**Kick-off: seven-axis force-controlled robot arm with guiding handle**

Our customers run fleets of arms for remote handling and for teaching robots by demonstration. People stand beside the arms and lead them by hand. These customers repair the arms themselves and pay for every idle hour. We plan 1,000 arms a year.

**What it must do**
- Carry 4 kg, with the load's centre up to 70 mm ahead of the tool flange.
- Reach 850 mm from the shoulder axis to the flange face.
- Turn at 100°/s at the shoulder, 120°/s at the elbow and 250°/s at the wrist. The base must sweep at least 280°.
- Repeat a position within ±0.1 mm.
- Sense contact anywhere along the arm, not only at the tool.
- Hold its pose, loaded, when power fails.
- Show people on any side whether it is live.

**What it must fit**
- Pedestal: 250 mm square top, with sixteen M8 threads 45 mm apart round a 180 mm square. The arm stands upright.
- Tools: ISO 9409-1-50-4-M6. They draw 0.8 A at 24 V through a five-pin M12 plug.
- Control box: draws 500 W from the mains and gives 48 V, limited to 9 A.
- Washed-down cells: IP65, with no cable outside the arm beyond the base.

**Weight and repair**
One technician lifts the arm onto its pedestal, so it may weigh 22 kg at most, with its mounting parts and handle. A failed joint must be exchanged on site within two hours, with hand tools and without measuring the arm again.

**Cost and shop**
The factory cost should stay under €12,000. We are a precision machining and assembly shop and buy in all other work. We have no wire eroder.

---

## What the shoulder has to hold

The shoulder's hardest case is the arm stretched out level with 4 kg at its end. I place the load 80 mm off the flange to leave some margin. My estimate of the gravity torque, with each axis in its own worst pose and still to be tested, is 113 N m at the shoulder (A2), 56 at A3, 52 at the elbow (A4) and 14 at the wrist.

The reach follows from the joint offsets. Shoulder to elbow is 395.5 mm, elbow to wrist 385.5 mm, and wrist axis to flange 175 mm. Together that is 956 mm.

## Joints that one technician can swap

The two-hour exchange decides the layout. Each joint is a cartridge with motor, gear, brake, torque sensor and electronics, which slides into bores in the castings that it joins. One dowel at each casting sets its angle; A7 carries the tool head directly. The cartridge's zero is stored on the bench against those dowels, so the arm needs no new measurement.

| Question | Chosen | Rejected, and why |
|---|---|---|
| Gear | Strain-wave | A planetary gear with 3 arcmin of play moves the flange 0.00087 × 956 = 0.8 mm, against ±0.1 mm |
| Contact sensing | Torque sensor in every joint | Motor current: 0.10 N m of seal and bearing drag × 120 hides 12 N m at the shoulder. A wrist sensor misses contact at the elbow |
| Drive sizes | Three | Size 25 throughout: its bought gear, bearing and motor weigh 1.53 kg against 0.62 kg for size 17, so three wrist joints gain 2.7 kg. Seven sizes multiply parts and spares |
| Links | Gravity die castings | Milled from solid, the shoulder link starts as a block of 270 × 124 × 124 mm, or 11 kg, and most of it becomes chips |
| Wires through a joint | Loose wires that twist | Slip rings add wear and cost, and no axis turns more than 340° |

Cost rules out seven drive sizes, solid blocks and slip rings.

## Torque and speed, axis by axis

Lasting torque is (motor torque − drag) × ratio × efficiency, within the limits of gear and controller. For size 25, (1.75 − 0.10) × 120 × 0.68 = 134 N m, which the controller caps at 123.

| | A1, A2 | A3, A4 | A5–A7 |
|---|---|---|---|
| Gear size, ratio | 25, 120:1 | 20, 120:1 | 17, 80:1 |
| Gravity asks at most, N m | 113 | 56 | 14 |
| Lasting torque, N m | 123 | 63 | 20 |
| Gear's average limit, N m | 140 | 64 | 27 |
| Joint speed, °/s | 120 | 140 | 280 |
| Motor needs / gives, rpm | 2,400 / 2,500 | 2,800 / 2,900 | 3,733 / 3,800 |
| Brake × ratio, N m | 192 | 96 | 64 |

A crossed roller bearing carries all bending. At A1, which the stretched arm tilts, 113 N m across its 89 mm roller circle is a couple of 1.3 kN.

## Feeling a touch without feeling the arm bend

Behind the gear, a flat steel flexure carries the output torque through six spokes. Its rim is clamped to the main bearing's outer ring, so bending passes by the spokes. Two magnets and Hall sensors read its twist.

In size 25 each spoke is 5 mm wide and 8 mm thick. About 40% of its share of the torque bends its root: 0.40 × 123 / 6 = 8.2 N m over 33.3 mm³, or 246 MPa before the fillets' effect. A stop without power is far worse: I estimate up to 390 N m and, with the fillets' effect, about 940 MPa. That calls for stainless 420, hardened to 50 HRC. Spokes 4 mm wide would see 1,380 MPa, with little in reserve. The price is twist: (4 / 5)³ leaves the sensors half as much to read, and whether that is enough is to be tested. We have no wire eroder, so the windows are milled, with 2.2 mm corner radii.

## Stops, seals and light

Metal lugs on housing and output ring end the travel. Those of A2 meet 7° beyond its ±122°, and A4 turns from −106° to 142°. At both axes the castings would touch only 15° after the lugs, so 26 mm stay open at 100 mm from the axis. Lugs that stop 3° short would leave 5 mm there and crush a finger.

O-rings seal each drive to its links, and a lip seal closes the turning gap. Foam gaskets lie under six caps, and an O-ring seals the seventh. A light ring at every joint shows from all sides that the arm is live. Its LED strip lies outside the seals, so it is potted.

## What each piece is made of

| Pieces | Material | Process, and what it asks |
|---|---|---|
| Base, six links | Aluminium A356 | Gravity die cast with sand cores; 1.5 mm of stock on machined faces |
| Drive housings, bearing covers, heat spreaders | 6061-T6 | Turned, then milled; plain round forms |
| Rotor shafts, cable tubes | 7075-T6 | Turned |
| Output rings | 7075-T6; 6061-T6 in size 17 | Turned, lugs milled |
| Torque flexures | Stainless 420 | Milled, hardened, ground |
| Seven caps | PC-ABS | Moulded; 2.2 mm walls and draft |
| Light rings | PC | Moulded |
| Gaskets; grease membranes | Foam; NBR | Die cut |
| Cable brackets, base cover | 5052-H32 | Laser cut; brackets bent |
| Accessory pads | Stainless 304 | Laser cut |
| Mounting plate, tool head | 6061-T6 | Milled; turned and milled |
| Tool flange | 7075-T6 | Turned, drilled |
| Handle adapter; grip | 6061-T6; acetal | Turned |
| Circuit boards | FR4 | Etched, reflowed |

High-pressure die casting would crush the sand cores, and the links and base have rooms that no steel core can leave.

Gear sets, motors, brakes, bearings, encoder rings, seals and sockets are bought. The hollow gear sets, main bearings, brakes, motors and encoder hubs are made to order.

## One chain of wires through seven hollow shafts

Supply, data bus and two safety channels run from drive board to drive board. Each joint's harness is tied to a bracket behind the drive and to a tube that turns with the output. The shortest free length is 131 mm, so ±170° twists it by 170 / 0.131 = 1,300° a metre. I take that as half of what the wires bear.

Each pole has two AWG20 wires, and a 10 A fuse in the base protects the chain. A board in the tool head makes 24 V at 1 A for the M12 socket.

## Building and repairing it

1. Build and calibrate each drive on the bench.
2. Lower the A1 drive into the base, screw it fast from below, add the base board and cover, and bolt the base to its plate.
3. Work outward: link, screws, next drive. Plug in A3 and A5 before they enter their tubes.
4. Fit gaskets, caps, tool board, flange and handle.

For a repair, the caps open the way to the axial screws and most plugs; A1's lie behind the base cover, so for that joint the arm comes off its plate. The tubes' sunk screws are reached from outside.

## Check against the brief

| Target | Verdict |
|---|---|
| 4 kg, 70 mm ahead | Not shown yet: by estimate, with 80 mm, only 10 N m is left at A2, 7 at A3 and 6 at the wrist. At A2 that is under a tenth, so the gravity torque must be worked out again from weighed parts before release |
| Reach 850 mm | Met: 956 mm |
| 100 / 120 / 250°/s | Met by the motors, one axis at a time: 120 / 140 / 280°/s; with full load at full stretch, the supply decides (see 48 V, 9 A) |
| Base sweep 280° | Met: 320° |
| ±0.1 mm | To be tested; one step of the 19-bit output encoder is about 0.01 mm at full reach |
| Contact anywhere | **Missed** for pushes that turn no joint, else to be tested: every joint has a sensor, but none feels a push on the shoulder toward or along the A1 axis, or one along the A2 axis on the middle of the upright upper arm. The arm can't itself press that way; does the buyer want a force sensor under the base for them? |
| Hold without power | Met at rest: the brakes exceed gravity at every axis. A stop from motion is to be tested |
| Visible when live | Met: seven light rings |
| Pedestal | Met: 220 mm plate with sixteen M8 holes at 45 mm; the screw under the cable socket needs a ball-ended key |
| Tool flange and supply | Met: ISO pattern; 24 V, 1 A |
| 48 V, 9 A | To be tested. At peak torque and top speed together, which is more than the brief asks, A2 takes 123 × 2.09 / 0.68 = 378 W and 25 W of drag at the motor shaft, and brakes, lights and tool take 40 W. That is 443 W of 432 W, before winding losses and the other axes, so the controller must slow all axes together before their draw passes 9 A. At 100°/s and 113 N m the same sum gives 351 W; whether the other 81 W cover those losses and axes is to be tested |
| IP65 | To be tested |
| No outer cables | Met |
| 22 kg | **Missed**: about 24.4 kg by estimate |
| Two-hour exchange | To be tested |
| €12,000 | Not costed; served by three drive sizes, cast links and plain turned housings. Bought parts and shop hours must be added up before release |

The weight is my own trade. I budgeted 20 kg for the arm, 1.5 for the plate and 0.4 for handle and plug. The arm itself overruns by 2.8 kg, partly because its housings are plain turned parts. Pockets would save weight and cost milling time, but all seven housings weigh only about 3 kg. The mounting plate has a 120 mm opening under the base cover, where it bears nothing; solid, it would weigh 0.37 kg more. The castings must be lightened too, and their strength worked out again. The links' necks are only 3.4 mm thick, so the foundry must say whether they can be thinner or need a lighter alloy.

Two other weak spots remain. At full stretch with full load, the arm can accelerate only gently. And the 390 N m of a stop without power exceed the gear's 217 N m for repeated peaks, so that test comes first. The brake holds the arm only through gear and flexure, and if one breaks, the arm falls on whoever leads it. So the gear's maker must confirm 390 N m for rare stops, or the brake be softened, but never below the 113 N m that gravity asks. The model below has no lighter castings, softer brake or force sensor under the base yet, and the gear, the weight, the gravity torque at A2 and the open cost hold up its release.

design.py (build123d, millimetres) builds the pieces and their assembly, and ends with product, the parts list, where each made piece names the folder of its shop programs. Its other words: bodies: what moves as one, the first standing still; joins: how the copies of a body hold; joints: a tree, each at 0 in the pose drawn; couples: gears, screws, belts and cables; order: each copy with the way it comes from, and how far; show: about six seconds of the product at work; stands: false if it is held, hung or bolted down; mounted: what a wall, door or bench holds; yearly: how many are made in a year; spec: the ratings, loads, sizes and flows of such a product; drives: what moves each axis; tools: tool points with their payload; harnesses: wires and cables with their ends, holds and runs, cut to length. Part 1 of 3:

FILE: design.py
"""Seven-axis force-controlled collaborative arm, 4 kg payload, on its mounting plate and with a guiding handle."""

import functools
import math
from types import SimpleNamespace as Sizes

from build123d import *


# ---------------------------------------------------------------- axes
POSE = (-17, -24, 21, 114, -2, 46, 0)  # A1 to A7, from the upright arm
RANGES = ((-160, 160), (-122, 122), (-170, 170), (-106, 142), (-170, 170), (-80, 260), (-170, 170))
OVERRUN = ((6, 6), (7, 7), (3, 3), (7, 4), (3, 3), (3, 3), (3, 3))  # from each end of a range to its stop; the castings would meet 15 later at A2 and A4, which leaves a finger room
SPEEDS = (120, 120, 140, 140, 280, 280, 280)
BASE_H = 155  # foot to the A1 ring
FLANGE_H = 81  # A7 ring to the tool flange
GAP = 2.5  # a link ends this far from the middle of its light ring
TOOL_KG = 4

# ---------------------------------------------------------------- seats of the drives in the links
# r: outside radius; seam: height of the cap's joint; row: ring to the radial screws
# bore (H7), depth, deck hole, bolt circle, screw size and wall as cast
BIG = Sizes(r=62, seam=70, row=53, bore=114, depth=62, hole=92, pcd=103, screw=5, wall=6.2)
SMALL = Sizes(r=50, seam=62, row=50, bore=92, depth=55, hole=74, pcd=82, screw=4, wall=5.2)
SEAT_SCREWS = 8
SEAT_CLOCK = 22.5  # the axial screws stand between the radial ones
SEAT_PIN, SEAT_PIN_L, SEAT_PIN_WAY = 4, 10, 33.75  # one dowel clocks each end of a drive in its link
PIN_BOSS_W, PIN_BOSS_L = 8.5, 8  # cast in a link's tube for that dowel
SEAL_LAND = 17  # a barrel that takes an output ring is closed all round to this height, for the ring's O-ring
SINK = 0.9  # radial screw heads lie this far under the skin
LEAD_IN = 0.5
CLEAR = {2.5: 2.9, 3: 3.4, 4: 4.5, 5: 5.5, 6: 6.6, 8: 9}  # ISO 273 medium
PITCH = {2.5: 0.45, 3: 0.5, 4: 0.7, 5: 0.8, 6: 1, 8: 1.25}

# ---------------------------------------------------------------- links
# A link's barrel stands on Z with its ring at z = 0. Its neck runs along X to the next ring at (length, offset, rise).
# neck rows: x, inner side, outer side, half width, middle across, fullness (2 is an ellipse)
# tongue: where the cap's joint turns outward, its slope and its radius; screws: the cap's; deck: where the inner deck ends
LINKS = {
    1: Sizes(barrel=BIG, tube=BIG, length=210, offset=0, rise=30, crown=101, tongue=(68, 35, 40), blend=24, deck=70, screws=((-52, 0), (62, 35), (62, -35)),
             neck=((0, 8, 86, 50, 0, 2.3), (60, 5, 90, 53, 0, 2.2), (85, -4, 91, 55, 0, 2.1), (108, -16, 92, 58, 0, 2), (130, -27, 92, 61, 0, 2), (154, -32, 92, 62, 0, 2), (210, -32, 92, 62, 0, 2))),
    2: Sizes(barrel=BIG, tube=SMALL, length=205, offset=0, rise=35, crown=97, tongue=(71, 35, 40), blend=30, deck=70, screws=((-52, 0), (61, 31), (61, -31)),
             neck=((0, 8, 86, 50, 0, 2.3), (60, 5, 87, 50, 0, 2.2), (85, 0, 86, 50, 0, 2.1), (120, -10, 85, 50, 0, 2), (152, -15, 85, 50, 0, 2), (205, -15, 85, 50, 0, 2))),
    3: Sizes(barrel=SMALL, tube=SMALL, length=190, offset=-20, rise=30, crown=86, tongue=(66, 35, 40), blend=24, deck=66, screws=((-41, 0), (58, 15), (58, -35)),
             neck=((0, 8, 76, 42, 0, 2.4), (48, 5, 81, 45, -8, 2.3), (72, -1, 81, 46, -12, 2.2), (104, -13, 80, 48, -17, 2), (138, -20, 80, 50, -20, 2), (190, -20, 80, 50, -20, 2))),
    4: Sizes(barrel=SMALL, tube=SMALL, length=195, offset=-20, rise=25, crown=86, tongue=(56, 35, 40), blend=24, deck=58, screws=((-41, 0), (50, 16), (50, -32)),
             neck=((0, 8, 74, 42, 0, 2.4), (48, 5, 79, 45, -8, 2.3), (72, -2, 78, 46, -12, 2.2), (106, -15, 76, 48, -17, 2), (143, -25, 75, 50, -20, 2), (195, -25, 75, 50, -20, 2))),
    5: Sizes(barrel=SMALL, tube=SMALL, length=190, offset=0, rise=30, crown=88, tongue=(60, 35, 40), blend=18, deck=64, screws=((-41, 0), (56, 21), (56, -21)),
             neck=((0, 8, 76, 38, 0, 2.4), (48, 6, 81, 40, 0, 2.3), (72, 2, 81, 44, 0, 2.2), (104, -11, 80, 48, 0, 2), (138, -20, 80, 50, 0, 2), (190, -20, 80, 50, 0, 2))),
    6: Sizes(barrel=SMALL, tube=SMALL, length=110, offset=-55, rise=73, crown=87, tongue=(39, 62, 34), blend=16, deck=48, screws=((-41, 0), (0, 41), (0, -41)),
             neck=((0, 8, 78, 44, 0, 2.5), (40, 6, 86, 40, 0, 2.4), (68, 16, 99, 38, 0, 2.3), (110, 38, 106, 35, 0, 2.3))),
}
WRIST_SEAM, WRIST_CROWN = 53, 68  # top of the A7 barrel and of its cap, from the A6 axis
WRIST_DRAFT = 1  # the A7 barrel tapers both ways from the die's parting
WRIST_BLEND = 8
SNAP_DOWN, SNAP_W, SNAP_DEEP = 20, 3, 0.9  # groove for the round cap's barbs
FINGERS, FINGER_GAP, FINGER_ROOT, BARB = 8, 19, 6, 0.45  # of the round cap: 0.7% of strain, about 90 N on and 230 N off
ROUND_CORD, ROUND_SQUEEZE, ROUND_GROOVE_W, ROUND_SEAL = 2, 0.5, 2.7, 3  # the round cap's O-ring, and how far it lies under the rim
ROUND_PLAY, ROUND_LEAD_IN = 0.2, 1  # of that cap's skirt and its bore
DOME_FULLNESS, DOME_SKIRT = 2.4, 3
NECK_WALL, CAP_WALL = 3.4, 2.2  # as cast and moulded
STOCK = 1.5  # on cast faces that are machined
CABLE_NOTCH = 20  # in the deck, toward the neck
GASKET_W, GASKET_T, GASKET_GAP = 3.2, 1.5, 1  # closed-cell foam, squeezed by a third
CAP_SCREW, CAP_FLOOR, CAP_WASHER = 3, 2.4, 0.5
BOSS_D, BOSS_BORE, BOSS_DRAFT, SPOT_FACE = 9, 6, 1, 10  # inside the caps
BADGE_R = 21

# ---------------------------------------------------------------- drives
# A drive stands on Z with its light ring at z = 0, its output above and its motor below.
# What a barrel size shares. bearings: (name, bore, outside, width, grams); cover_z: the bearing cover's seat
# brake: outside, bolt circle, N m, grams; screw: size and circle of the cover's and the board's screws; plug_r: of the board's sockets
# lug: degrees that the housing's stop lug takes at half its height; phase: the motor's wire, and the amps at the joint's peak torque
REARS = {
    "large": Sizes(seat=BIG, front=("6807", 35, 47, 7, 29), rear=("6807", 35, 47, 7, 29), tail=("6704", 20, 27, 4, 6), cover_z=-38,
                   tube_bore=17, brake=(68, 60, 1.6, 205), screw=(3, 83), board=90, plug_r=31, lug=14, phase=("AWG16", 9.3)),
    "small": Sizes(seat=SMALL, front=("6806", 30, 42, 7, 25), rear=("6805", 25, 37, 7, 21), tail=("6702", 15, 21, 4, 4), cover_z=-30,
                   tube_bore=13, brake=(54, 47, 0.8, 130), screw=(2.5, 65.5), board=72, plug_r=27, lug=7, phase=("AWG20", 5.8)),
}
# gear: efficiency, largest average and repeated peak N m; peak: the controller's limit; spline: outside, width, bolt circle, screw
# main (the crossed roller bearing): bore, roller circle, outside, width, outer bolt circle, screw; rollers: their size, and the width of the inner ring
# hub: outside, bolt circle, screw; pin: size, length and circle of the hub's two; flexure: top, thickness, rim's bore, spoke; rim_pin: its length
# cam (the wave generator): its flexible bearing's bore, bolt circle, web under the screws' heads, and their length
# motor: outside, stack, rotor's bore, stator's bore, end winding, N m without end, rpm at 48 V
# drag: N m that the shaft seal (0.06) and the rotor's three bearings take, whose seals don't touch
# bearing_z: the front bearing's back; tie_z: where the harness is tied to the cable tube; web: behind the stator
# lug_d: over the housing's stop lug; alloy: of the output ring, whose lug is the thinner of the two
# grams: wave generator, flexspline, circular spline, main bearing, stator, windings, rotor
# Motor and gear give 134, 63 and 20 N m without end. With 4 kg in place of the handle, 80 mm off the flange, gravity asks at most 113 at A2, 56 at A3, 52 at A4 and 14 at A5.
# Made to order by their makers: the gear sets' hollow wave generators and bosses, the main bearings, the brakes, the motors and the encoder rings' hubs.
DRIVES = {
    25: Sizes(rear="large", ratio=120, gear=(0.68, 140, 217), peak=123, pitch_d=63.5, spline=(85, 10, 75, 4), main=(66, 89, 106, 22, 98, 4), rollers=(4, 12),
              hub=(40, 30, 5), pin=(4, 24, 34), flexure=(49, 8, 88, 5), rim_pin=20, cam=(45.2, 30, 3, 12), motor=(76, 21, 44, 56, 5, 1.75, 2500), drag=0.1,
              shaft_bore=23.5, bearing_z=-4.5, tie_z=73, web=9, lug_d=113.5, alloy="7075-T6", grams=(164, 53, 174, 637, 215, 141, 149)),
    20: Sizes(rear="small", ratio=120, gear=(0.68, 64, 113), peak=64, pitch_d=50.8, spline=(70, 7.5, 62, 3), main=(54, 74, 86, 18, 79, 3), rollers=(3.5, 11),
              hub=(32, 24, 4), pin=(3, 20, 27), flexure=(44, 5, 71, 4), rim_pin=14, cam=(35.6, 25, 3, 12), motor=(60, 18, 33, 43, 4.5, 0.86, 2900), drag=0.08,
              shaft_bore=18.5, bearing_z=0, tie_z=66, web=9, lug_d=91.5, alloy="7075-T6", grams=(78, 34, 96, 376, 122, 83, 81)),
    17: Sizes(rear="small", ratio=80, gear=(0.75, 27, 43), peak=39, pitch_d=43.2, spline=(60, 6.5, 54, 3), main=(46, 66, 80, 17, 74, 3), rollers=(3.5, 11),
              hub=(32, 24, 4), pin=(3, 20, 27), flexure=(39, 5, 66, 3.2), rim_pin=20, cam=(30.3, 23.5, 6.5, 16), motor=(50, 14, 28, 36, 3.5, 0.42, 3800), drag=0.08,
              shaft_bore=17, bearing_z=-3, tie_z=58, web=5, lug_d=86.5, alloy="6061-T6", grams=(58, 26, 60, 330, 66, 40, 44)),
}
DRIVE_OF = {1: 25, 2: 25, 3: 20, 4: 20, 5: 17, 6: 17, 7: 17}
HOUSING_CLOCK = {n: 90 * (n == 6) for n in DRIVE_OF}  # the A6 drive is clocked to the middle of its range
RING_NAMES = {1: "Output ring 25", 2: "Shoulder output ring", 3: "Output ring 20", 4: "Elbow output ring", 5: "Output ring 17", 6: "Output ring 17", 7: "Tool head"}
FIT, SLIP, BOND, PIN_PLAY = 0.03, 0.1, 0.05, 0.02  # play on the diameter: a pilot, a long register, a bonded seat, a pin in a ground hole
TAIL_PLAY = 0.01  # the cable tube slides in its tail bearing (g6)
TIGHT, PIN_TIGHT = 0.015, 0.02  # interference: a bearing's ring against its shoulder (m5, N6), and a dowel
EDGE = 0.4  # chamfer of bought rings
CORD, SQUEEZE, GROOVE_W = 1.5, 0.2, 2  # O-rings, which fill three quarters of their grooves
HOUSING_SEAL, OUTPUT_SEAL = -4.5, 12.8  # where those between a drive and its two links lie
SPLINE_SCREWS, SPLINE_SCREW_L, RIM_SCREWS, HUB_SCREWS, RING_CLOCK = 12, {3: 25, 4: 30}, 8, 8, 11.25
RIM_PIN, RIM_PIN_WAY = 3, 213.75  # pressed flush into the output ring, it clocks that on the flexure
AIR_GAP, OVERHANG, SLOTS = 0.6, 1.5, 18  # of the motors; the magnets stand out of the stack at both ends
CAM_SCREW, CAM_SCREWS, CAM_SPIGOT, CAM_HUB = 2.5, 4, 3, 4.5  # the shaft seal runs on the wave generator's hardened hub
CAM_RING = 1.2  # each ring of its flexible bearing
SHIM = 0.5  # at the rear bearing; it is picked to leave the rotor 0.02 to 0.05 of end play
UNDERCUT = (1.1, 0.2)  # width and depth, so that the shim lies flat on the shaft's shoulder
SPOKES, SPOKE_R, ARM_W, ARM_R, ARM_WAYS, MAGNET_R = 6, 2.2, 6, 24, (90, 150), 27
FLEXURE_HRC = 50  # tempered low, so that the spokes take no set when the brakes stop the loaded arm
MAGNET_D, MAGNET_L, MAGNET_SUNK, MAGNET_WAY = 3, 7, 3, 30  # both are magnetised across, and glued in a field that turns them the same way, square to their tongues
CUP_WALL, CUP_BOSS, CUP_SUNK = 0.5, 3, 2
MEMBRANE_T, MEMBRANE_RIM, MEMBRANE_STRETCH = 1, 1.5, 0.4  # it shuts the gear's grease off from the flexure's windows
# The stop lugs' flanks lean like those of teeth, and meet on 7 mm of height. Peak torque and gravity together press them with 180 MPa at A2 and 160 at A3.
LUG_TOP, LUG_R, LUG_PLAY, LUG_LEAN = 9.9, 3.2, 0.4, 30
LUG_FLARE = (LUG_TOP + LUG_PLAY - GAP) / 2 * math.tan(math.radians(LUG_LEAN))  # each flank stands so much further out at the root than at half the height
NOSE_TOP, MAIN_PILOT = LUG_TOP + 5.8, 2.5  # one bore of the housing centres the circular spline and so much of the main bearing
LIP_PRESS, LIP_T, LIP_Z = 0.2, 0.6, LUG_TOP + 2.8  # a lip seal on its output ring: under 0.01 N a mm, which drags 0.03 to 0.06 N m
SEAL_W, CASE_T, CASE_TIGHT = 5, 0.5, 0.15  # its steel case is pressed onto the housing's nose with the usual allowance, so the rubber is not stretched
MOUTH_W, MOUTH_L = 0.3, 1.1  # the 15 degree cone that leads an output ring over the main bearing and that lip
STRIP_LOW, STRIP_HIGH, STRIP_T, STRIP_ROOM, NOTCH_D = -1.5, 1.2, 1.2, 2.7, 6  # resin fills the strip's groove and its leads' notch to the top of the light ring
RING_PLAY = 0.5  # between a light ring and the link that turns
WALL, COLLAR, REGISTER = 2.5, 4, -6.5
COVER_RIM, COVER_T, BRAKE_T, FLAT = 3, 5, 12, 0.75
REAR_POST, FRONT_POST = (20, 8), (6, 4)  # standoffs: length and stud
MOTOR_RING_D, MOTOR_RING_T, MOTOR_TRACK_R, SET_SCREW, SET_WAY = 46, 4, 24, (2.5, 4), 180  # the motor's encoder ring, set on a flat of the shaft, midway between two standoffs
OUTPUT_RING_D, OUTPUT_RING_T, OUTPUT_TRACK_R, READ_GAP = 37, 2, 13.5, 1.3  # the output's, and from its face to the board
TUBE_PITCH, TUBE_THREAD, TUBE_STOP = 0.5, 6, 0.7  # it is screwed on until its lip meets the end of the cable tube
TIE_HOLE, TIE_WAY, TIE_SPREAD, TUBE_OVER = 3.2, 300, 25, 4  # a cable tie passes two holes near the tube's other end
MOTOR_WAY, BRAKE_WAY, LIGHT_WAY, WAY_W = 90, 210, 330, 8  # where the leads pass
SPREADER_T, SPREADER_SKIRT, SPREADER_WALL, LAND_Y, MOTOR_WINDOW = 3, 8, 1.2, 19.3, 13  # the land lies under the bridge
GAP_PAD_L, GAP_PAD_T, GAP_PAD_ROOM = 34, 1, 0.8
BOARD_T, BOARD_BORE, BOARD_PIN, BOARD_PIN_L, BOARD_PIN_WAY, TORQUE_BOARD_D = 1.6, 16, 2.5, 6, 11, 62
BRACKET_T, BRACKET_CLOCK, BRACKET_BEAM, BRACKET_TIE = 1.5, 6.5, (4.5, 8), 10  # the beam's two edges and the tie stand so far from the board
BUNDLE_R = 2.3  # of the wires through a drive

# ---------------------------------------------------------------- base and plate
PLATE_W, PLATE_T, PLATE_R, PLATE_EDGE, PLATE_PITCH = 220, 12, 14, 1, 45
PLATE_BORE, PLATE_SUNK, PLATE_PIN = 15, 7, 8
PLATE_OPEN = 120  # under the base cover, where the plate bears nothing
FOOT_R, FOOT_H, FOOT_T, FOOT_PCD, FOOT_SCREW, SCALLOP_D = 82.5, 4, 9, 145, 8, 15
SCALLOP_MOUTH = 10  # blunts the lips of a scallop
MARK_D = 7  # the notch in the foot that shows the front
EARTH_SCALLOP, EARTH_R, EARTH_SCREW = 11, 77, 4  # the small scallop at the back, with a thread in its floor for an earth lead
FLARE = ((FOOT_R - 0.1, FOOT_H), (76, 22), (67.5, 48), (63.8, 72), (63, 96))
BASE_WALL, BASE_MOUTH, BASE_CORED = 7, 114, 89
LID_D, LID_T, LID_PCD, LID_SCREWS, LID_SUNK, LID_THREAD = 133, 2, 124, 8, 2.2, 4
LID_SEAT, LID_GROOVE = LID_D + 0.6, (BASE_MOUTH + 2 * GROOVE_W, LID_SUNK + (1 - SQUEEZE) * CORD)
DOWEL_D, DOWEL_L, DOWEL_SUNK = 6, 10, 6
INLET_Z, INLET_X, INLET_FACE, INLET_THREAD = 33, 67, 37, 20  # the spot face takes a 25 mm socket wrench
BASE_POST, BASE_BOARD = (30, 6), (44, 111)

# ---------------------------------------------------------------- tool head and handle
HEAD_TOP = 69
HEAD_ROOM, HEAD_DECK, HEAD_PCD = 81, 45, 88
HEAD_PIN, HEAD_PIN_L, HEAD_PIN_SUNK = 3, 10, 7  # it clocks the tool flange
TOOL_BOARD_D, TOOL_BOARD_BORE, TOOL_BOARD_OPEN, TOOL_POST_R, TOOL_POST_WAYS = 79.4, 20, (20, 160), 36, (168.75, 258.75, 348.75)
TOOL_IN, TOOL_OUT, PEG_HOLE, PEG_PITCH, PEG_AHEAD = (23, -5), (-24, 0), 1.7, 7.5, 8.43  # the tool board's sockets, and the pegs of the angled Nano-Fit
PANEL_Z, PANEL_R, PANEL_H, PANELS, SOCKET_WAY = 49, 47.5, 20, (0, 180, 270), 90
PAD_L, PAD_W, PAD_T, PAD_SUNK, PAD_PITCH, PAD_HOLE = 26, 10, 3, 2.5, 16, 4  # plain plates
FLANGE_T, FLANGE_SPIGOT, FLANGE_SUNK, FLANGE_POCKET, TOOL_THREAD = 6, 4.5, 3.2, 38, 7.5
TOOL_PCD, TOOL_SCREW, TOOL_RECESS, TOOL_REGISTER, TOOL_DEEP = 50, 6, 31.5, 63, 6  # ISO 9409-1-50-4-M6
FLANGE_ROUND = 4
ADAPTER_FLOOR, STEM_D, STEM_L, STEM_TIGHT, STEM_ROOM = 5, 16, 40, 0.06, 8  # the grip is pressed on the adapter's stem, with room ahead for the trapped air
ADAPTER_D, ADAPTER_T, GRIP_D, GRIP_SWELL, GRIP_NECK, GRIP_L = 70, 14, 32, 35, 26, 160
GRIP_PIN, GRIP_PIN_L, GRIP_PIN_Z, GRIP_PIN_WAY = 5, 30, 18, 35  # the cross pin through collar and stem: at A7's peak torque, 125 MPa of shear and 50 on the acetal
GRIP_SLOT, GRIP_SLOT_Z = (3, 12), 35  # the slot with its two pins
GRIP_CONE = ((GRIP_SWELL, 118), (GRIP_D - 1, 27.5))
GRIP_SEAMS, SEAM_SLANT, SEAM_R, SEAM_DEEP = (63, 99), 45, 2.5, 0.5  # two round grooves that run aslant on that cone


def row_at(rows, x):
    """The neck's row at x, on curves that pass through the given rows and never overshoot them."""
    x = min(max(x, rows[0][0]), rows[-1][0])
    k = min(sum(row[0] <= x for row in rows), len(rows) - 1) - 1
    step = rows[k + 1][0] - rows[k][0]
    t, slopes = (x - rows[k][0]) / step, row_slopes(rows)
    return [a + t * t * (3 - 2 * t) * (b - a) + step * t * (1 - t) * ((1 - t) * p - t * q)
            for a, b, p, q in zip(rows[k], rows[k + 1], slopes[k], slopes[k + 1])]


@functools.cache
def row_slopes(rows):
    rates = [[(v - u) / (b[0] - a[0]) for u, v in zip(a, b)] for a, b in zip(rows, rows[1:])]
    between = [[2 * p * q / (p + q) if p * q > 0 else 0 for p, q in zip(a, b)] for a, b in zip(rates, rates[1:])]
    return [rates[0], *between, rates[-1]]


def off_oval(u, v, a, b, n):
    """How far (u, v) lies outside the oval of half axes a and b and fullness n."""
    u, v = abs(u) / a + 1e-9, abs(v) / b + 1e-9
    size = (u ** n + v ** n) ** (1 / n)
    return (size - 1) / math.hypot((u / size) ** (n - 1) / a, (v / size) ** (n - 1) / b)


def off_barrel(r, z, radius, seam, crown):
    """How far a point lies outside a barrel that closes in a dome."""
    spring = seam - DOME_SKIRT
    return off_oval(r, max(z - spring, 0), radius, crown - spring, DOME_FULLNESS)


def blended(a, b, width):
    """Two bodies joined by a blend of that width."""
    return min(a, b) - max(1.5 * width - abs(a - b), 0) ** 3 / (13.5 * width * width)


def off_link(link, x, y, z, seat_wall, neck_wall):
    """How far a point lies outside a link's skin, or outside the room behind those walls."""
    ease = lambda t: math.sin(math.pi / 2 * min(max(t, 0), 1)) ** 2
    along, inner, outer, half, middle, fullness = row_at(link.neck, x)
    wall = neck_wall + (seat_wall - neck_wall) * ease((x - link.length + 100) / 35)
    neck = off_oval(y - middle, z - (inner + outer) / 2, half, (outer - inner) / 2, fullness) + wall + (max(45 - x, 0) / 8) ** 2
    barrel = off_barrel(math.hypot(x, y), z, link.barrel.r, link.barrel.seam, link.crown) + seat_wall
    return blended(barrel, neck, 2 + link.blend * ease(z / 40) * (1 - 0.5 * ease((z - link.barrel.seam + 10) / 25)))


@functools.cache
def link_body(number, seat_wall=0, neck_wall=0):
    """Barrel, neck and cap of a link as one smooth solid; with walls, the room inside it.
    It is lofted through sections that fan out from the barrel's ring, round the corner and on to the next ring."""
    link, sections, count, round_count = LINKS[number], [], 48, 40
    for row in range(count + 1):
        t = row / count
        turn = math.pi / 2 * math.sin(math.pi / 2 * t)
        across = Vector(-math.cos(turn), 0, math.sin(turn))
        pivot = Vector(link.barrel.r + 4 + (link.length - link.barrel.r + seat_wall) * t ** 3, 0, 1 - (5 + seat_wall) * (1 - t) ** 12)
        x, _, z = pivot + across * (link.barrel.r + (link.rise - link.barrel.r) * t)
        y, outline = row_at(link.neck, x)[4], []
        for k in range(round_count):
            angle = math.tau * (k + 0.5) / round_count
            (dx, dy, dz), reach, step = across * -math.cos(angle) + Vector(0, math.sin(angle), 0), 16, 8
            while step > 0.001:
                far = reach + step
                if off_link(link, x + dx * far, y + dy * far, z + dz * far, seat_wall, neck_wall) < 0:
                    reach = far
                else:
                    step /= 2
            outline.append((x + dx * reach, y + dy * reach, z + dz * reach))
        sections.append(outline + outline[:1])
    skin = Face.make_surface_from_array_of_points(sections, tol=0, min_deg=3, max_deg=3)
    return Solid(Shell([skin, *(Face(Wire([rim])) for rim in skin.edges() if (rim @ 0 - rim @ 1).length < 0.001)]))


def dome_poles(radius, spring, crown):
    """The control points of a dome's outline, from its side to its crown."""
    return (radius, spring), (radius, spring + 2 / 3 * (crown - spring)), (2 / 3 * radius, crown), (0, crown)


@functools.cache
def wrist_body(wall=0):
    """The A7 barrel with its cap, about Z; with a wall, the room inside it."""
    foot, taper = LINKS[6].offset, math.tan(math.radians(WRIST_DRAFT))
    side = [(SMALL.r - wall + taper * (-foot - GAP - math.hypot(h, 4)), h) for h in (foot - 4 - wall, -40, -20, -8, 0, 8, 20, 35, WRIST_SEAM - 0.6)]
    dome = dome_poles(*side[-1], WRIST_CROWN - wall)
    with BuildPart(mode=Mode.PRIVATE) as barrel:
        with BuildSketch(Plane.XZ):
            with BuildLine():
                Spline(side)
                Bezier(*dome)
                Polyline(dome[-1], (0, side[0][1]), side[0])
            make_face()
        revolve(axis=Axis.Z)
    return barrel.part.solid()


WRIST_AT = Plane((LINKS[6].length, 0, LINKS[6].rise), (1, 0, 0), (0, 1, 0)).location


@functools.cache
def link_skin(number, stock=0):
    """The whole outside of a link and its caps, from ring to ring, with so much stock on both ends."""
    link, end = LINKS[number], GAP - stock
    with BuildPart(mode=Mode.PRIVATE) as skin:
        add(link_body(number))
        with BuildSketch(Plane.XY.offset(end)):
            Circle(link.barrel.r + 3)
        extrude(amount=-20, mode=Mode.SUBTRACT)
        if number < 6:
            split(bisect_by=Plane.YZ.offset(link.length - end), keep=Keep.BOTTOM)
        else:
            add(WRIST_AT * wrist_body().split(Plane.XY.offset(link.offset + end)).rotate(Axis.Z, 170))
            lofted = skin.faces().filter_by(GeomType.BSPLINE)[0]
            fillet([edge for edge in lofted.edges() if edge.bounding_box().min.X > SMALL.r + 5], WRIST_BLEND)
    return skin.part.solid()


@functools.cache
def cap_side(number, lift=0):
    """All that lies on the cap's side of its joint, or of a face so much above the joint."""
    link = LINKS[number]
    start, slope, radius = link.tongue
    z, x = link.barrel.seam + lift, start - lift * math.tan(math.radians(slope / 2))
    with BuildPart(mode=Mode.PRIVATE) as side:
        with BuildSketch(Plane.XZ) as outline:
            Polygon((-90, z), (x, z), (x + 45 / math.tan(math.radians(slope)), z + 45), (-90, z + 45), align=None)
            fillet(outline.vertices().sort_by_distance((x, z))[0], radius - lift)
        extrude(amount=90, both=True)
    return side.part


def frames(pose):
    """Where the base and each link stand. With the arm upright Z is up, and Y runs along the shoulder axis."""
    a, b, c, d, e, f = LINKS.values()
    steps = (Pos(0, 0, BASE_H) * Rot(Z=pose[0]),
             Pos(0, a.rise, a.length) * Rot(Y=pose[1]),
             Pos(0, b.rise, b.length) * Rot(Z=pose[2]),
             Pos(c.offset, -c.rise, c.length) * Rot(Y=-pose[3]),
             Pos(-d.offset, -d.rise, d.length) * Rot(Z=pose[4]),
             Pos(0, e.rise, e.length) * Rot(Y=pose[5]),
             Pos(f.offset, f.rise, f.length) * Rot(Y=-90) * Rot(Z=pose[6]))
    places = [Pos(0, 0, PLATE_T) * Rot(Z=90)]
    for step in steps:
        places.append(places[-1] * step)
    return places


FRAME = frames(POSE)
LINK_AT = {
    1: FRAME[1] * Plane((0, LINKS[1].rise, LINKS[1].length), (0, 0, -1), (0, -1, 0)).location,
    2: FRAME[2] * Plane((0, 0, 0), (0, 0, 1), (0, 1, 0)).location,
    3: FRAME[3] * Plane((LINKS[3].offset, -LINKS[3].rise, LINKS[3].length), (0, 0, -1), (0, 1, 0)).location,
    4: FRAME[4] * Plane((0, 0, 0), (0, 0, 1), (0, -1, 0)).location,
    5: FRAME[5] * Plane((0, LINKS[5].rise, LINKS[5].length), (0, 0, -1), (0, -1, 0)).location,
    6: FRAME[6] * Plane((0, 0, 0), (0, 0, 1), (0, 1, 0)).location,
}


# ---------------------------------------------------------------- features that many pieces share
def polar(r, angle, z=None):
    x, y = r * math.cos(math.radians(angle)), r * math.sin(math.radians(angle))
    return (x, y) if z is None else (x, y, z)


def bolt_circle(pcd, count, start=0):
    return [polar(pcd / 2, start + 360 * k / count) for k in range(count)]


def chamfered(corners):
    """The (radius, z) points at each corner of a turned outline, given as (diameter, z) or (diameter, z, chamfer)."""
    spots = [Vector(corner[0] / 2, corner[1]) for corner in corners]
    points = []
    for k, (corner, spot) in enumerate(zip(corners, spots)):
        ends = [spot + (spots[j % len(spots)] - spot).normalized() * corner[2] for j in (k - 1, k + 1)] if len(corner) > 2 else [spot]
        points.append([(p.X, p.Y) for p in ends])
    return points


def half_section(corners):
    """The sketch that is revolved about Z to give a turned outline."""
    with BuildSketch(Plane.XZ, mode=Mode.PRIVATE) as section:
        Polygon(*[point for corner in chamfered(corners) for point in corner], align=None)
    return section.sketch


def ring_section(inside, outside, low, high):
    return half_section([(inside, low), (outside, low), (outside, high), (inside, high)])


def groove_d(bore):
    """The bottom of the groove for an O-ring that seals in that bore."""
    return bore - 2 * (1 - SQUEEZE) * CORD


def groove_section(bore, z):
    return ring_section(groove_d(bore), bore, z - GROOVE_W / 2, z + GROOVE_W / 2)


def rods(spots, d, start, end, at=Location()):
    """Round bodies along Z, which are added as pins or taken away as holes."""
    return [at * Solid.make_cylinder(d / 2, abs(end - start), Plane((x, y, min(start, end)))) for x, y in spots]


def tap_drill_depth(d, length):
    """How deep the drill goes for a blind thread of that length."""
    return length + 3.5 * PITCH[d]


def tapped(spots, d, face, length, at=Location()):
    """Blind tapped holes along Z from a face; a negative length goes down."""
    way = math.copysign(1, length)
    drilled, core = way * tap_drill_depth(d, abs(length)), d - PITCH[d]
    outline = [(0, 0), (d, 0), (d, length), (core, length), (core, drilled), (0, drilled + way * core * 0.18)]
    hole = Solid.revolve(half_section(outline).face(), 360, Axis.Z)
    return [at * Pos(x, y, face) * hole for x, y in spots]


def countersunk(places, d, sink, depth):
    """Holes for ISO 10642 screws, each down from its place."""
    head = 2.24 * d
    outline = [(0, 1), (head + 2 * (sink + 1), 1), (CLEAR[d], -sink - (head - CLEAR[d]) / 2), (CLEAR[d], -depth), (0, -depth)]
    hole = Solid.revolve(half_section(outline).face(), 360, Axis.Z)
    return [place * hole for place in places]


def radial_places(r, z, count=SEAT_SCREWS, start=0):
    """Places round Z that look outward."""
    return [Rot(Z=start + 360 * k / count) * Pos(r, 0, z) * Rot(Y=90) for k in range(count)]


def seat_spots(seat):
    return bolt_circle(seat.pcd, SEAT_SCREWS, SEAT_CLOCK)


def seat_bore(seat):
    """The bore for a drive, along Z from its ring, with its lead-in."""
    outline = [(0, GAP - 1), (seat.bore + 2 * (LEAD_IN + 1), GAP - 1), (seat.bore, GAP + LEAD_IN), (seat.bore, seat.depth), (0, seat.depth)]
    return Solid.revolve(half_section(outline).face(), 360, Axis.Z).rotate(Axis.Z, 160)


# ---------------------------------------------------------------- links, caps and gaskets
def tube_at(number):
    """The ring at the far end of a link, with Z pointing into the link."""
    link = LINKS[number]
    return WRIST_AT * Pos(0, 0, link.offset) if number == 6 else Plane((link.length, link.offset, link.rise), (0, 0, 1), (-1, 0, 0)).location


def wrist_top(lift=0):
    return WRIST_AT * Solid.make_cylinder(SMALL.r + 3, 25, Plane((0, 0, WRIST_SEAM + lift)))


def seat_pin_at(n, side):
    """Where the dowel of drive n leaves its housing (side -1) or its output ring (side 1), with Z into the link and X outward."""
    seat = REARS[DRIVES[DRIVE_OF[n]].rear].seat
    return (OUTPUT if side > 0 else HOUSING)[n] * Rot(Z=SEAT_PIN_WAY) * Pos(seat.pcd / 2, 0, side * seat.depth) * Rot(X=90 - 90 * side)


def link_pins(number):
    """The places of the two dowels that enter a link, in its own frame."""
    return [LINK_AT[number].inverse() * place for place in (seat_pin_at(number, 1), seat_pin_at(number + 1, -1))]


def pin_holes(places):
    return [rod for place in places for rod in rods([(0, 0)], SEAT_PIN + FIT, -1, PIN_BOSS_L + 1, place)]


def seal_collar(seat):
    """It carries a barrel's wall on across the neck's mouth, so that the output ring's O-ring has a bore all round"""
    inside, outside = seat.bore - 2 * STOCK, 2 * seat.r
    return half_section([(inside, -SEAL_LAND), (outside + SEAL_LAND, -SEAL_LAND), (outside, SEAL_LAND), (inside, SEAL_LAND)])


@functools.cache
def link_room(number):
    """The cored room of a link, with the deck that the drive is screwed to left standing"""
    link, seat = LINKS[number], LINKS[number].barrel
    with BuildPart(mode=Mode.PRIVATE) as room:
        add(link_body(number, seat.wall, NECK_WALL))
        with BuildSketch(Plane.XY.offset(seat.depth - STOCK)):
            with Locations((link.deck, 0)):
                Rectangle(200, 200, align=(Align.MAX, Align.CENTER))
            Circle(seat.hole / 2 - STOCK, mode=Mode.SUBTRACT)
            if number < 6:
                with Locations((seat.bore / 2 + 1, row_at(link.neck, link.deck)[4])):
                    RectangleRounded(40, CABLE_NOTCH, 6, align=(Align.MIN, Align.CENTER), mode=Mode.SUBTRACT)
        extrude(amount=seat.seam - seat.depth + 2 * STOCK, mode=Mode.SUBTRACT)
        if number % 2 == 0:
            revolve(seal_collar(seat), Axis.Z, mode=Mode.SUBTRACT)
        if number == 6:
            add(WRIST_AT * wrist_body(seat.wall + 1))
            deck = ring_section(seat.hole - 2 * STOCK, seat.bore + 3, seat.depth - STOCK, seat.seam + STOCK)
            add(tube_at(6) * Solid.revolve(deck.face(), 360, Axis.Z), mode=Mode.SUBTRACT)
        else:
            with BuildSketch(Plane(link_pins(number)[number % 2 == 0]).offset(-STOCK)):
                SlotCenterPoint((5, 0), (0, 0), PIN_BOSS_W)
            extrude(amount=PIN_BOSS_L + STOCK, mode=Mode.SUBTRACT)
    return room.part.solid()


def make_link(number):
    link, seat, tube, far = LINKS[number], LINKS[number].barrel, LINKS[number].tube, tube_at(number)
    with BuildPart() as part:
        add(link_skin(number))
        add(cap_side(number), mode=Mode.SUBTRACT)
        if number == 6:
            add(wrist_top(), mode=Mode.SUBTRACT)
        add(link_room(number), mode=Mode.SUBTRACT)
        add([seat_bore(seat), far * seat_bore(tube)], mode=Mode.SUBTRACT)
        add(rods([(0, 0)], seat.hole, seat.depth - 2, seat.seam + 2) + rods(seat_spots(seat), CLEAR[seat.screw], seat.depth - 2, seat.seam + 2), mode=Mode.SUBTRACT)
        add(rods(link.screws, CAP_SCREW, seat.depth - 2, seat.seam + 2), mode=Mode.SUBTRACT)
        add(rods(spot_faced(number), SPOT_FACE, seat.seam, seat.seam + 4), mode=Mode.SUBTRACT)
        add(pin_holes(link_pins(number)), mode=Mode.SUBTRACT)
        if number < 6:
            add(countersunk([far * place for place in radial_places(tube.r, tube.row)], tube.screw, SINK, 8), mode=Mode.SUBTRACT)
        else:
            top, groove = WRIST_SEAM - link.offset, tube.bore + 2 * SNAP_DEEP
            mouth = [(0, tube.depth - 1), (tube.hole, tube.depth - 1), (tube.hole, tube.seam), (tube.bore, tube.seam), (tube.bore, top - SNAP_DOWN), (groove, top - SNAP_DOWN),
                     (groove, top - SNAP_DOWN + SNAP_W), (tube.bore, top - SNAP_DOWN + SNAP_W), (tube.bore, top - ROUND_LEAD_IN), (tube.bore + 2 * (ROUND_LEAD_IN + 1), top + 1), (0, top + 1)]
            add(far * Solid.revolve(half_section(mouth).face(), 360, Axis.Z), mode=Mode.SUBTRACT)
            add(rods(seat_spots(tube), CLEAR[tube.screw], tube.depth - 2, tube.seam + 2, far), mode=Mode.SUBTRACT)
    return part.part


def flat_end(number):
    """Where the cap's joint stops being flat."""
    start, slope, radius = LINKS[number].tongue
    return start - radius * math.tan(math.radians(slope / 2))


def spot_faced(number):
    """The screws of a deck that stand beyond its flat."""
    link = LINKS[number]
    return [(x, y) for x, y in (*link.screws, *seat_spots(link.barrel)) if x + 3 > flat_end(number)]


def make_shoulder_link():
    return make_link(1)


def make_inner_upper_arm():
    return make_link(2)


def make_outer_upper_arm():
    return make_link(3)


def make_inner_forearm():
    return make_link(4)


def make_outer_forearm():
    return make_link(5)


def make_wrist_link():
    return make_link(6)


def cap_bosses(number):
    """The screw bosses of a cap. They stand on the deck, and so set the squeeze of the gasket."""
    link, flare = LINKS[number], 40 * math.tan(math.radians(BOSS_DRAFT))
    outline = [(0, 0), (BOSS_D - 2.6, 0), (BOSS_D, 1.3), (BOSS_D + 2 * flare, 40), (0, 40)]
    return [Pos(x, y, link.barrel.seam) * Solid.revolve(half_section(outline).face(), 360, Axis.Z) for x, y in link.screws]


def cap_recesses(number):
    """The screw wells of a cap, and the round groove on its crown."""
    link, flare = LINKS[number], 40 * math.tan(math.radians(BOSS_DRAFT))
    outline = [(0, 0), (CLEAR[CAP_SCREW], 0), (CLEAR[CAP_SCREW] + 0.1, CAP_FLOOR), (BOSS_BORE, CAP_FLOOR), (BOSS_BORE + 2 * flare, 41), (0, 41)]
    wells = [Pos(x, y, link.barrel.seam) * Solid.revolve(half_section(outline).face(), 360, Axis.Z) for x, y in link.screws]
    spring = link.barrel.seam - DOME_SKIRT
    floor = spring + (link.crown - spring) * (1 - (BADGE_R / link.barrel.r) ** DOME_FULLNESS) ** (1 / DOME_FULLNESS) - 0.5
    groove = [(2 * BADGE_R - 1, floor), (2 * BADGE_R + 1, floor), (2 * BADGE_R + 4, floor + 4), (2 * BADGE_R - 4, floor + 4)]
    return [*wells, Solid.revolve(half_section(groove).face(), 360, Axis.Z)]


def make_cap(number):
    with BuildPart() as part:
        add(link_body(number))
        add(cap_side(number, GASKET_GAP) - link_body(number, CAP_WALL, CAP_WALL) + cap_bosses(number), mode=Mode.INTERSECT)
        add(cap_recesses(number), mode=Mode.SUBTRACT)
    return part.part


def on_joint(number, along, y, lift):
    """Where a point of the flat gasket lies, once that is stuck on the link and follows its ramp."""
    link, start = LINKS[number], flat_end(number)
    _, slope, radius = link.tongue
    turn = min(max(along - start, 0) / (radius - GASKET_T / 2), math.radians(slope))
    beyond, sin, cos = along - start - turn * (radius - GASKET_T / 2), math.sin(turn), math.cos(turn)
    return start + (radius - lift) * sin + beyond * cos, y, link.barrel.seam + radius - (radius - lift) * cos + beyond * sin


def gasket_outlines(number, count=120):
    """The outer and inner edge of a gasket as it is cut, flat. It keeps just under the skin"""
    link, middle, outer = LINKS[number], Vector(20, 0), []
    inside = lambda p: all(off_link(link, *on_joint(number, p.X, p.Y, lift), 0.2, 0.2) < 0 for lift in (0, GASKET_T))
    for ray in map(Vector, bolt_circle(2, count, 180)):
        reach, step = 16, 4
        while step > 0.001:
            reach, step = (reach + step, step) if inside(middle + ray * (reach + step)) else (reach, step / 2)
        outer.append(middle + ray * reach)
    inner = [p + (outer[(k + 1) % count] - outer[k - 1]).normalized().rotate(Axis.Z, 90) * GASKET_W for k, p in enumerate(outer)]
    return outer, inner


def make_gasket(number):
    outer, inner = gasket_outlines(number)
    with BuildPart() as part:
        with BuildLine(mode=Mode.PRIVATE):
            rims = [Spline([on_joint(number, p.X, p.Y, lift) for p in outline], periodic=True) for outline, lift in ((outer, 0), (outer, GASKET_T), (inner, GASKET_T), (inner, 0))]
        add(Solid(Shell([Face.make_surface_from_curves(rims[k - 1], rims[k]) for k in range(4)])))
    return part.part


def wrist_cap_skirt():
    """The outside of the round cap's skirt, from its rim down: the O-ring's groove, then the fingers with their barbs"""
    fit, groove, seal, half = SMALL.bore - ROUND_PLAY, SMALL.bore - 2 * (ROUND_CORD - ROUND_SQUEEZE), WRIST_SEAM - ROUND_SEAL, ROUND_GROOVE_W / 2
    catch = WRIST_SEAM - SNAP_DOWN + SNAP_W
    return [(fit, WRIST_SEAM), (fit, seal + half + 0.05), (groove, seal + half), (groove, seal - half), (fit, seal - half - 0.05), (fit - 0.2, catch + 0.1),
            (SMALL.bore + 2 * BARB, catch - 0.35), (SMALL.bore + 2 * BARB, catch - 0.8), (fit - 0.5, catch - SNAP_W)]


def wrist_cap_room():
    inside, finger, root, low = SMALL.bore / 2 - 2.7, SMALL.bore / 2 - 1.55, WRIST_SEAM - FINGER_ROOT, WRIST_SEAM - SNAP_DOWN
    with BuildPart(mode=Mode.PRIVATE) as room:
        with BuildSketch(Plane.XZ):
            with BuildLine():
                dome = dome_poles(inside - 0.1, WRIST_SEAM + 1, WRIST_CROWN - CAP_WALL)
                Bezier(*dome)
                Polyline(dome[-1], (0, low), (finger + 0.2, low), (finger, root - 0.4), (inside, root + 1.2), dome[0])
            make_face()
        revolve(axis=Axis.Z)
    return room.part.solid()


def make_wrist_cap():
    skirt, length = wrist_cap_skirt(), SNAP_DOWN - FINGER_ROOT + 1
    with BuildPart() as part:
        add(wrist_body())
        split(bisect_by=Plane.XY.offset(WRIST_SEAM))
        revolve(half_section([*skirt, (0, skirt[-1][1]), (0, WRIST_SEAM)]), Axis.Z)
        add(wrist_cap_room(), mode=Mode.SUBTRACT)
        with BuildSketch(*[Plane.XZ.rotated((0, 0, 360 * k / FINGERS)) for k in range(FINGERS // 2)]):
            with Locations((0, WRIST_SEAM - FINGER_ROOT)):
                Trapezoid(FINGER_GAP + 1, length, 88, align=(Align.CENTER, Align.MAX))
        extrude(amount=SMALL.r, both=True, mode=Mode.SUBTRACT)
    return part.part


# ---------------------------------------------------------------- made pieces of a drive
@functools.cache
def rear_sizes(name):
    """A barrel size's own sizes, and the heights that follow from them."""
    r = REARS[name]
    back, board_z = r.cover_z - COVER_T, r.cover_z - COVER_RIM - REAR_POST[0] - SPREADER_T
    ring_z = back - BRAKE_T - 1
    return Sizes(**vars(r), name=name, cover_back=back, rear_z=back + 2, ring_z=ring_z, shaft_end=ring_z - MOTOR_RING_T, set_screw_z=ring_z - MOTOR_RING_T / 2, board_z=board_z,
                 tube_end=board_z + READ_GAP + TUBE_STOP, strip_d=r.seat.bore - 3, notch_r=r.seat.bore / 2 - 3, way_r=r.seat.bore / 2 - 4, light_r=r.seat.hole / 2 - 2)


@functools.cache
def drive_sizes(size):
    """A drive's own sizes, and what follows from them. It is rated at what the motor, less its drag, gives through the gear, within the limits of gear and controller."""
    g = DRIVES[size]
    r, main_top = rear_sizes(g.rear), g.flexure[0] - g.flexure[1]
    face, stack_top = main_top - g.main[3] - g.spline[1], g.bearing_z - 1 - g.motor[4]
    return Sizes(**{**vars(g), **vars(r)}, size=size, rated=min(math.floor((g.motor[5] - g.drag) * g.ratio * g.gear[0]), g.gear[1], g.peak), main_top=main_top, face=face,
                 inner_top=face + g.spline[1] + g.rollers[1], nose=g.main[2] - 10, stack_top=stack_top, stack_low=stack_top - g.motor[1], collar_top=COLLAR - r.seat.row - 0.5,
                 flange_t=2 * g.hub[2] - 1, pin_z=g.flexure[0] + FRONT_POST[0] + BOARD_T + 0.4 - g.pin[1])


def spline_spots(s):
    return bolt_circle(s.spline[2], SPLINE_SCREWS, 180 / SPLINE_SCREWS)


def spline_thread(s):
    """How far the circular spline's screws reach into the housing."""
    return SPLINE_SCREW_L[s.spline[3]] - s.spline[1] - s.rollers[1]


def rim_spots(s):
    return bolt_circle(s.main[4], RIM_SCREWS, RING_CLOCK)


def hub_spots(s):
    return bolt_circle(s.hub[1], HUB_SCREWS, 180 / HUB_SCREWS)


def pin_spots(s):
    return bolt_circle(s.pin[2], 2, 90)


def rim_pin_spot(s):
    return polar(s.main[4] / 2, RIM_PIN_WAY)


def seat_pin_spot(seat):
    return polar(seat.pcd / 2, SEAT_PIN_WAY)


def arm_spots():
    return [point for angle in ARM_WAYS for point in bolt_circle(2 * ARM_R, 2, angle)]


def brake_spots(r):
    return bolt_circle(r.brake[1], 3, 30)


def radial_threads(seat, z, bore):
    return [rod for place in radial_places(seat.bore / 2, z) for rod in rods([(0, 0)], seat.screw, 1, (bore - seat.bore) / 2 - 0.5, place)]


def housing_outline(s):
    seat, lip, fit = s.seat, s.face + s.spline[1] + MAIN_PILOT, s.seat.bore - SLIP
    bore, outside, width = s.front[1:4]
    waist, web, sleeve = s.motor[0] + 2 * WALL, s.cover_z + s.web, seat.pcd - seat.screw - 0.4
    return [(s.spline[0] + 3, lip, 0.3), (s.spline[0] + 3, NOSE_TOP), (s.nose, NOSE_TOP, LEAD_IN), (s.nose, LUG_TOP), (s.lug_d, LUG_TOP), (s.lug_d, GAP),
            (fit, GAP), (fit, REGISTER), (waist, REGISTER), (waist, web), (sleeve, web), (sleeve, s.collar_top), (fit, s.collar_top), (fit, -seat.depth, LEAD_IN),
            (seat.hole, -seat.depth, LEAD_IN), (seat.hole, s.cover_z), (s.motor[0] + BOND, s.cover_z, 0.3), (s.motor[0] + BOND, s.stack_top),
            (s.motor[0] - 2, s.stack_top), (s.motor[0] - 2, s.bearing_z), (outside - TIGHT, s.bearing_z, LEAD_IN), (outside - TIGHT, s.bearing_z + width),
            (outside - 4, s.bearing_z + width), (outside - 4, s.face - 5), (bore + 10, s.face - 5), (bore + 10, s.face, LEAD_IN),
            (s.spline[0] + FIT, s.face), (s.spline[0] + FIT, lip, LEAD_IN)]


def housing_flanks(s):
    """The flanks of a housing's stop lug, each as its angle and the side that it looks to. At half their height they are radial, so that two lugs meet face to face."""
    return [(180 + side * s.lug / 2, side) for side in (-1, 1)]


def ring_flanks(n):
    """Those of an output ring's lug, which fills what its axis does not travel."""
    free, (low, high), (under, over) = 180 - drive_sizes(DRIVE_OF[n]).lug / 2, RANGES[n - 1], OVERRUN[n - 1]
    return [(HOUSING_CLOCK[n] - (low - under) - free, -1), (HOUSING_CLOCK[n] - (high + over) + free, 1)]


def beside_flank(flank, r, aside=LUG_FLARE):
    """A point so far off a flank's radial line; by default, at its root."""
    angle, side = flank
    return tuple(Vector(r, side * aside).rotate(Axis.Z, angle))[:2]


def lug_root(s, flanks):
    """A stop lug seen along the axis."""
    (first, last), inner, outer = flanks, s.nose / 2, s.seat.r + 10
    return [beside_flank(first, inner), beside_flank(first, outer), polar(outer, (first[0] + last[0]) / 2), beside_flank(last, outer), beside_flank(last, inner)]

def lug_leans(flanks, end_r, opens, rises):
    """What is milled from a stop lug so that its flanks lean: notches with round corners at end_r, which open outward (1) or inward (-1). A housing's lug rises (1), a ring's hangs (-1)."""
    lean, height, cuts = math.radians(LUG_LEAN), LUG_TOP + LUG_PLAY - GAP, []
    root = Plane.XY.offset(GAP if rises > 0 else GAP + height)
    for angle, side in flanks:
        with BuildPart(mode=Mode.PRIVATE) as cut:
            for middle, slant, mode in ((LUG_R + 2 * LUG_FLARE, lean, Mode.ADD), (LUG_R, 0, Mode.INTERSECT)):
                with BuildSketch(root), Locations((end_r + 5 * opens, side * middle)):
                    RectangleRounded(10 + 2 * LUG_R, 2 * (LUG_R + LUG_FLARE), LUG_R)
                extrude(amount=height / math.cos(slant), dir=(0, -side * math.sin(slant), rises * math.cos(slant)), mode=mode)
        cuts.append(cut.part.rotate(Axis.Z, angle))
    return cuts


def lug_track(s):
    """What is milled from the housing's shoulder, so that the stop lug stays."""
    with BuildSketch(mode=Mode.PRIVATE) as track:
        Circle(s.seat.r + 2)
        Circle(s.nose / 2 + 1.5, mode=Mode.SUBTRACT)
        Polygon(*lug_root(s, housing_flanks(s)), align=None, mode=Mode.SUBTRACT)
        fillet(track.vertices().sort_by_distance((-s.nose / 2, 0))[:2], LUG_R)
    return track.sketch


def key_holes(s):
    """The set screw of the motor's encoder ring and its key go in through a radial thread or, where none lies in its plane, a hole of their own."""
    return radial_places(s.seat.bore / 2, s.set_screw_z, 1, SET_WAY) if s.set_screw_z != -s.seat.row else []


def make_housing(size):
    s = drive_sizes(size)
    with BuildPart() as part:
        revolve(half_section(housing_outline(s)), Axis.Z)
        for groove in (ring_section(s.strip_d, s.seat.bore, STRIP_LOW, STRIP_ROOM), groove_section(s.seat.bore, HOUSING_SEAL)):
            revolve(groove, Axis.Z, mode=Mode.SUBTRACT)
        extrude(Pos(0, 0, GAP) * lug_track(s), LUG_TOP - GAP, mode=Mode.SUBTRACT)
        add(lug_leans(housing_flanks(s), s.main[2] / 2, opens=1, rises=1), mode=Mode.SUBTRACT)
        add(tapped(spline_spots(s), s.spline[3], s.face, -spline_thread(s)), mode=Mode.SUBTRACT)
        add(rods(seat_spots(s.seat), s.seat.screw, -s.seat.depth, s.collar_top), mode=Mode.SUBTRACT)
        add(radial_threads(s.seat, -s.seat.row, s.seat.hole) + [rod for place in key_holes(s) for rod in rods([(0, 0)], 3, 1, -12, place)], mode=Mode.SUBTRACT)
        add(rods([seat_pin_spot(s.seat)], SEAT_PIN - PIN_TIGHT, -s.seat.depth, SEAT_PIN_L / 2 - s.seat.depth), mode=Mode.SUBTRACT)
        add(tapped(bolt_circle(s.screw[1], 6), s.screw[0], s.cover_z, 6), mode=Mode.SUBTRACT)
        for radius, d, low, high in ((s.notch_r, NOTCH_D, STRIP_LOW, GAP), (s.way_r, 3, REGISTER, GAP), (s.light_r, 3, s.cover_z, s.cover_z + s.web)):
            add(rods([polar(radius, LIGHT_WAY)], d, low, high), mode=Mode.SUBTRACT)  # the light's leads pass inside the O-ring
    return part.part


def shaft_outline(s):
    collar, spigot, end = max(s.front[1] + 4, s.motor[2] + 2.4), s.shaft_bore + 2 - FIT, s.face - CAM_HUB
    shoulder, seat, rotor_top = s.rear_z + s.rear[3] + SHIM, s.ring_z + s.tail[3], s.stack_top + OVERHANG
    front, rear, stub = s.front[1] + TIGHT, s.rear[1] + TIGHT, s.rear[1] - 1 - FIT
    return [(spigot, end + CAM_SPIGOT, 0.3), (spigot, end), (front, end, LEAD_IN), (front, s.bearing_z), (s.front[1] + 3, s.bearing_z), (s.front[1] + 3, s.bearing_z - 2),
            (collar, s.bearing_z - 2), (collar, rotor_top), (s.motor[2] - BOND, rotor_top), (s.motor[2] - BOND, shoulder), (rear, shoulder), (rear, s.ring_z),
            (stub, s.ring_z), (stub, s.shaft_end, 0.3), (s.tail[2] - TIGHT, s.shaft_end, 0.3), (s.tail[2] - TIGHT, seat),
            (s.shaft_bore, seat, (s.tail[2] - 2 - s.shaft_bore) / 2), (s.shaft_bore, end + CAM_SPIGOT)]


def cam_spots(s):
    return bolt_circle(s.cam[1], CAM_SCREWS, 45)


def cam_thread(s):
    """How deep the shaft is tapped for the wave generator's screws."""
    return s.cam[3] - s.cam[2] - CAM_HUB + 0.5


def make_rotor_shaft(size):
    s = drive_sizes(size)
    shoulder = s.rear_z + s.rear[3] + SHIM
    with BuildPart() as part:
        revolve(half_section(shaft_outline(s)), Axis.Z)
        revolve(ring_section(s.rear[1] - 2 * UNDERCUT[1], s.rear[1] + 1, shoulder - UNDERCUT[0], shoulder), Axis.Z, mode=Mode.SUBTRACT)
        with BuildSketch(Plane.XY.offset(s.shaft_end)):
            with PolarLocations(s.rear[1] / 2 - FLAT, 2):
                Rectangle(5, 20, align=(Align.MIN, Align.CENTER))
        extrude(amount=s.cover_back - s.shaft_end, mode=Mode.SUBTRACT)
        add(tapped(cam_spots(s), CAM_SCREW, s.face - CAM_HUB, -cam_thread(s)), mode=Mode.SUBTRACT)
    return part.part


def tube_outline(s):
    bore, outside, pilot, flange = s.tube_bore, s.tail[1] - TAIL_PLAY, s.tail[1] - FIT, s.hub[0] + 2
    boss, top = s.main_top - CUP_BOSS, s.tie_z + TUBE_OVER
    return [(pilot, top, 0.3), (pilot, boss), (flange, boss, 1), (flange, boss - s.flange_t), (outside, boss - s.flange_t),
            (outside, s.tube_end, 0.3), (bore, s.tube_end, 0.3), (bore, top, 0.3)]


def tie_holes(s):
    return [place for side in (-1, 1) for place in radial_places(s.tail[1] / 2, s.tie_z, 1, TIE_WAY + side * TIE_SPREAD)]


def make_cable_tube(size):
    """Its flange is the nut of the hub's screws, and carries the two pins that clock flexspline, flexure and torque board."""
    s = drive_sizes(size)
    with BuildPart() as part:
        revolve(half_section(tube_outline(s)), Axis.Z)
        with Locations((0, 0, s.main_top)), Locations(hub_spots(s)):
            Hole(s.hub[2] / 2, CUP_BOSS + s.flange_t)
        add(rods(pin_spots(s), s.pin[0] - PIN_TIGHT, s.pin_z, s.main_top), mode=Mode.SUBTRACT)
        add([rod for place in tie_holes(s) for rod in rods([(0, 0)], TIE_HOLE, 1, -3, place)], mode=Mode.SUBTRACT)
    return part.part


def cover_outline(r):
    outside, top, pad = r.rear[2], r.rear_z + r.rear[3], r.brake[0] + 1
    return [(outside + 5, top, LEAD_IN), (outside + 5, r.cover_z), (r.seat.hole - FIT, r.cover_z, LEAD_IN), (r.seat.hole - FIT, r.cover_z - COVER_RIM),
            (pad, r.cover_z - COVER_RIM), (pad, r.cover_back, LEAD_IN), (outside - 4, r.cover_back), (outside - 4, r.rear_z), (outside - TIGHT, r.rear_z), (outside - TIGHT, top, LEAD_IN)]


def cover_ways(r):
    """The slots for the motor's and the light's leads: their angle, and the radius of the middle of their round end."""
    return (MOTOR_WAY, r.rear[2] / 2 + 3 + WAY_W / 2), (LIGHT_WAY, r.light_r)


def make_bearing_cover(name):
    r = rear_sizes(name)
    with BuildPart() as part:
        revolve(half_section(cover_outline(r)), Axis.Z)
        with BuildSketch(Plane.XY.offset(r.cover_back)):
            for angle, radius in cover_ways(r):
                with PolarLocations(radius + 10, 1, angle):
                    SlotCenterToCenter(20, WAY_W)
            with Locations(bolt_circle(r.screw[1], 6)):
                Circle(CLEAR[r.screw[0]] / 2)
            with Locations(brake_spots(r)):
                Circle(r.screw[0] / 2)
        extrude(amount=COVER_T, mode=Mode.SUBTRACT)
    return part.part


def ring_screw_z(s):
    """Where the heads of the output ring's screws bear."""
    return s.main_top + {3: 16, 4: 20}[s.main[5]] - 5


def mouth_outline(s):
    """The way into an output ring's bore: wider behind the stop lug, then a cone."""
    skirt, low = s.main[2] + FIT, LUG_TOP + LUG_PLAY
    return [(skirt + 2 * MOUTH_W, GAP + LUG_PLAY, 0.3), (skirt + 2 * MOUTH_W, low), (skirt, low + MOUTH_L)]


def output_ring_outline(s):
    fit, low, top = s.seat.bore - SLIP, LUG_TOP + LUG_PLAY, s.flexure[0]
    return [(fit, s.seat.depth, LEAD_IN), (fit, top - 1), (s.main[2] + 3.6, top - 1), (s.main[2] + 3.6, low + 5), (fit, low + 5), (fit, GAP + LUG_PLAY, 0.3),
            *mouth_outline(s), (s.main[2] + FIT, top), (s.flexure[2], top), (s.flexure[2], s.seat.depth, LEAD_IN)]


def make_output_ring(n):
    """Shoulder and elbow travel less than the axes that share their drives, and so have rings with wider lugs."""
    s = drive_sizes(DRIVE_OF[n])
    with BuildPart() as part:
        revolve(half_section(output_ring_outline(s)), Axis.Z)
        revolve(groove_section(s.seat.bore, OUTPUT_SEAL), Axis.Z, mode=Mode.SUBTRACT)
        with BuildSketch():
            Circle(s.seat.r)
            Polygon(*lug_root(s, ring_flanks(n)), align=None, mode=Mode.SUBTRACT)
        extrude(amount=LUG_TOP + LUG_PLAY, mode=Mode.SUBTRACT)
        add(lug_leans(ring_flanks(n), s.main[2] / 2 - 1, opens=1, rises=-1), mode=Mode.SUBTRACT)
        add(rods(rim_spots(s), CLEAR[s.main[5]], s.flexure[0], s.seat.depth) + rods(rim_spots(s), HEADS[s.main[5]][0] + 0.5, ring_screw_z(s), s.seat.depth), mode=Mode.SUBTRACT)
        add(tapped(seat_spots(s.seat), s.seat.screw, s.seat.depth, -s.seat.screw - 3), mode=Mode.SUBTRACT)
        add(radial_threads(s.seat, s.seat.row, s.flexure[2]), mode=Mode.SUBTRACT)
        add(rods([rim_pin_spot(s)], RIM_PIN - PIN_TIGHT, s.flexure[0], s.seat.depth), mode=Mode.SUBTRACT)
        add(rods([seat_pin_spot(s.seat)], SEAT_PIN - PIN_TIGHT, s.seat.depth - SEAT_PIN_L / 2, s.seat.depth), mode=Mode.SUBTRACT)
    return part.part


def flexure_windows(s):
    """Six windows between the spokes. Arms of the hub reach into four of them, and tongues of the rim into the other two."""
    with BuildSketch(mode=Mode.PRIVATE) as windows:
        Circle(s.flexure[2] / 2)
        Circle(s.hub[0] / 2, mode=Mode.SUBTRACT)
        with PolarLocations(0, SPOKES // 2, 0, 180):
            Rectangle(s.main[2], s.flexure[3], mode=Mode.SUBTRACT)
        for angle in ARM_WAYS:
            SlotCenterToCenter(2 * ARM_R, ARM_W, rotation=angle, mode=Mode.SUBTRACT)
        with PolarLocations(MAGNET_R + 15, 2, MAGNET_WAY):
            SlotCenterToCenter(30, ARM_W, mode=Mode.SUBTRACT)
        ways = lambda corner: [edge.tangent_at(Vector(corner)) for edge in windows.edges() if corner in edge.vertices()]
        fillet([corner for corner in windows.vertices() if Vector.cross(*ways(corner)).length > 0.1], SPOKE_R)  # milled, not wire-eroded
    return windows.sketch


def make_flexure(size):
    s = drive_sizes(size)
    with BuildPart() as part:
        with BuildSketch():
            Circle(s.main[2] / 2)
            Circle(s.tail[1] / 2, mode=Mode.SUBTRACT)
        extrude(amount=s.flexure[1])
        chamfer(part.edges().filter_by(GeomType.CIRCLE), EDGE)
        extrude(flexure_windows(s), s.flexure[1], mode=Mode.SUBTRACT)
        for spots, d in ((rim_spots(s), CLEAR[s.main[5]]), (hub_spots(s), CLEAR[s.hub[2]]), (pin_spots(s), s.pin[0] + PIN_PLAY), ([rim_pin_spot(s)], RIM_PIN + PIN_PLAY), (arm_spots(), 2.5)):
            with Locations(spots):
                Hole(d / 2)
        with Locations((0, 0, s.flexure[1])), PolarLocations(MAGNET_R, 2, MAGNET_WAY):
            Hole((MAGNET_D + BOND) / 2, MAGNET_SUNK)
    return part.part


def membrane_sizes(s):
    return s.hub[0] - MEMBRANE_STRETCH, s.flexure[2] + 2 * MEMBRANE_RIM
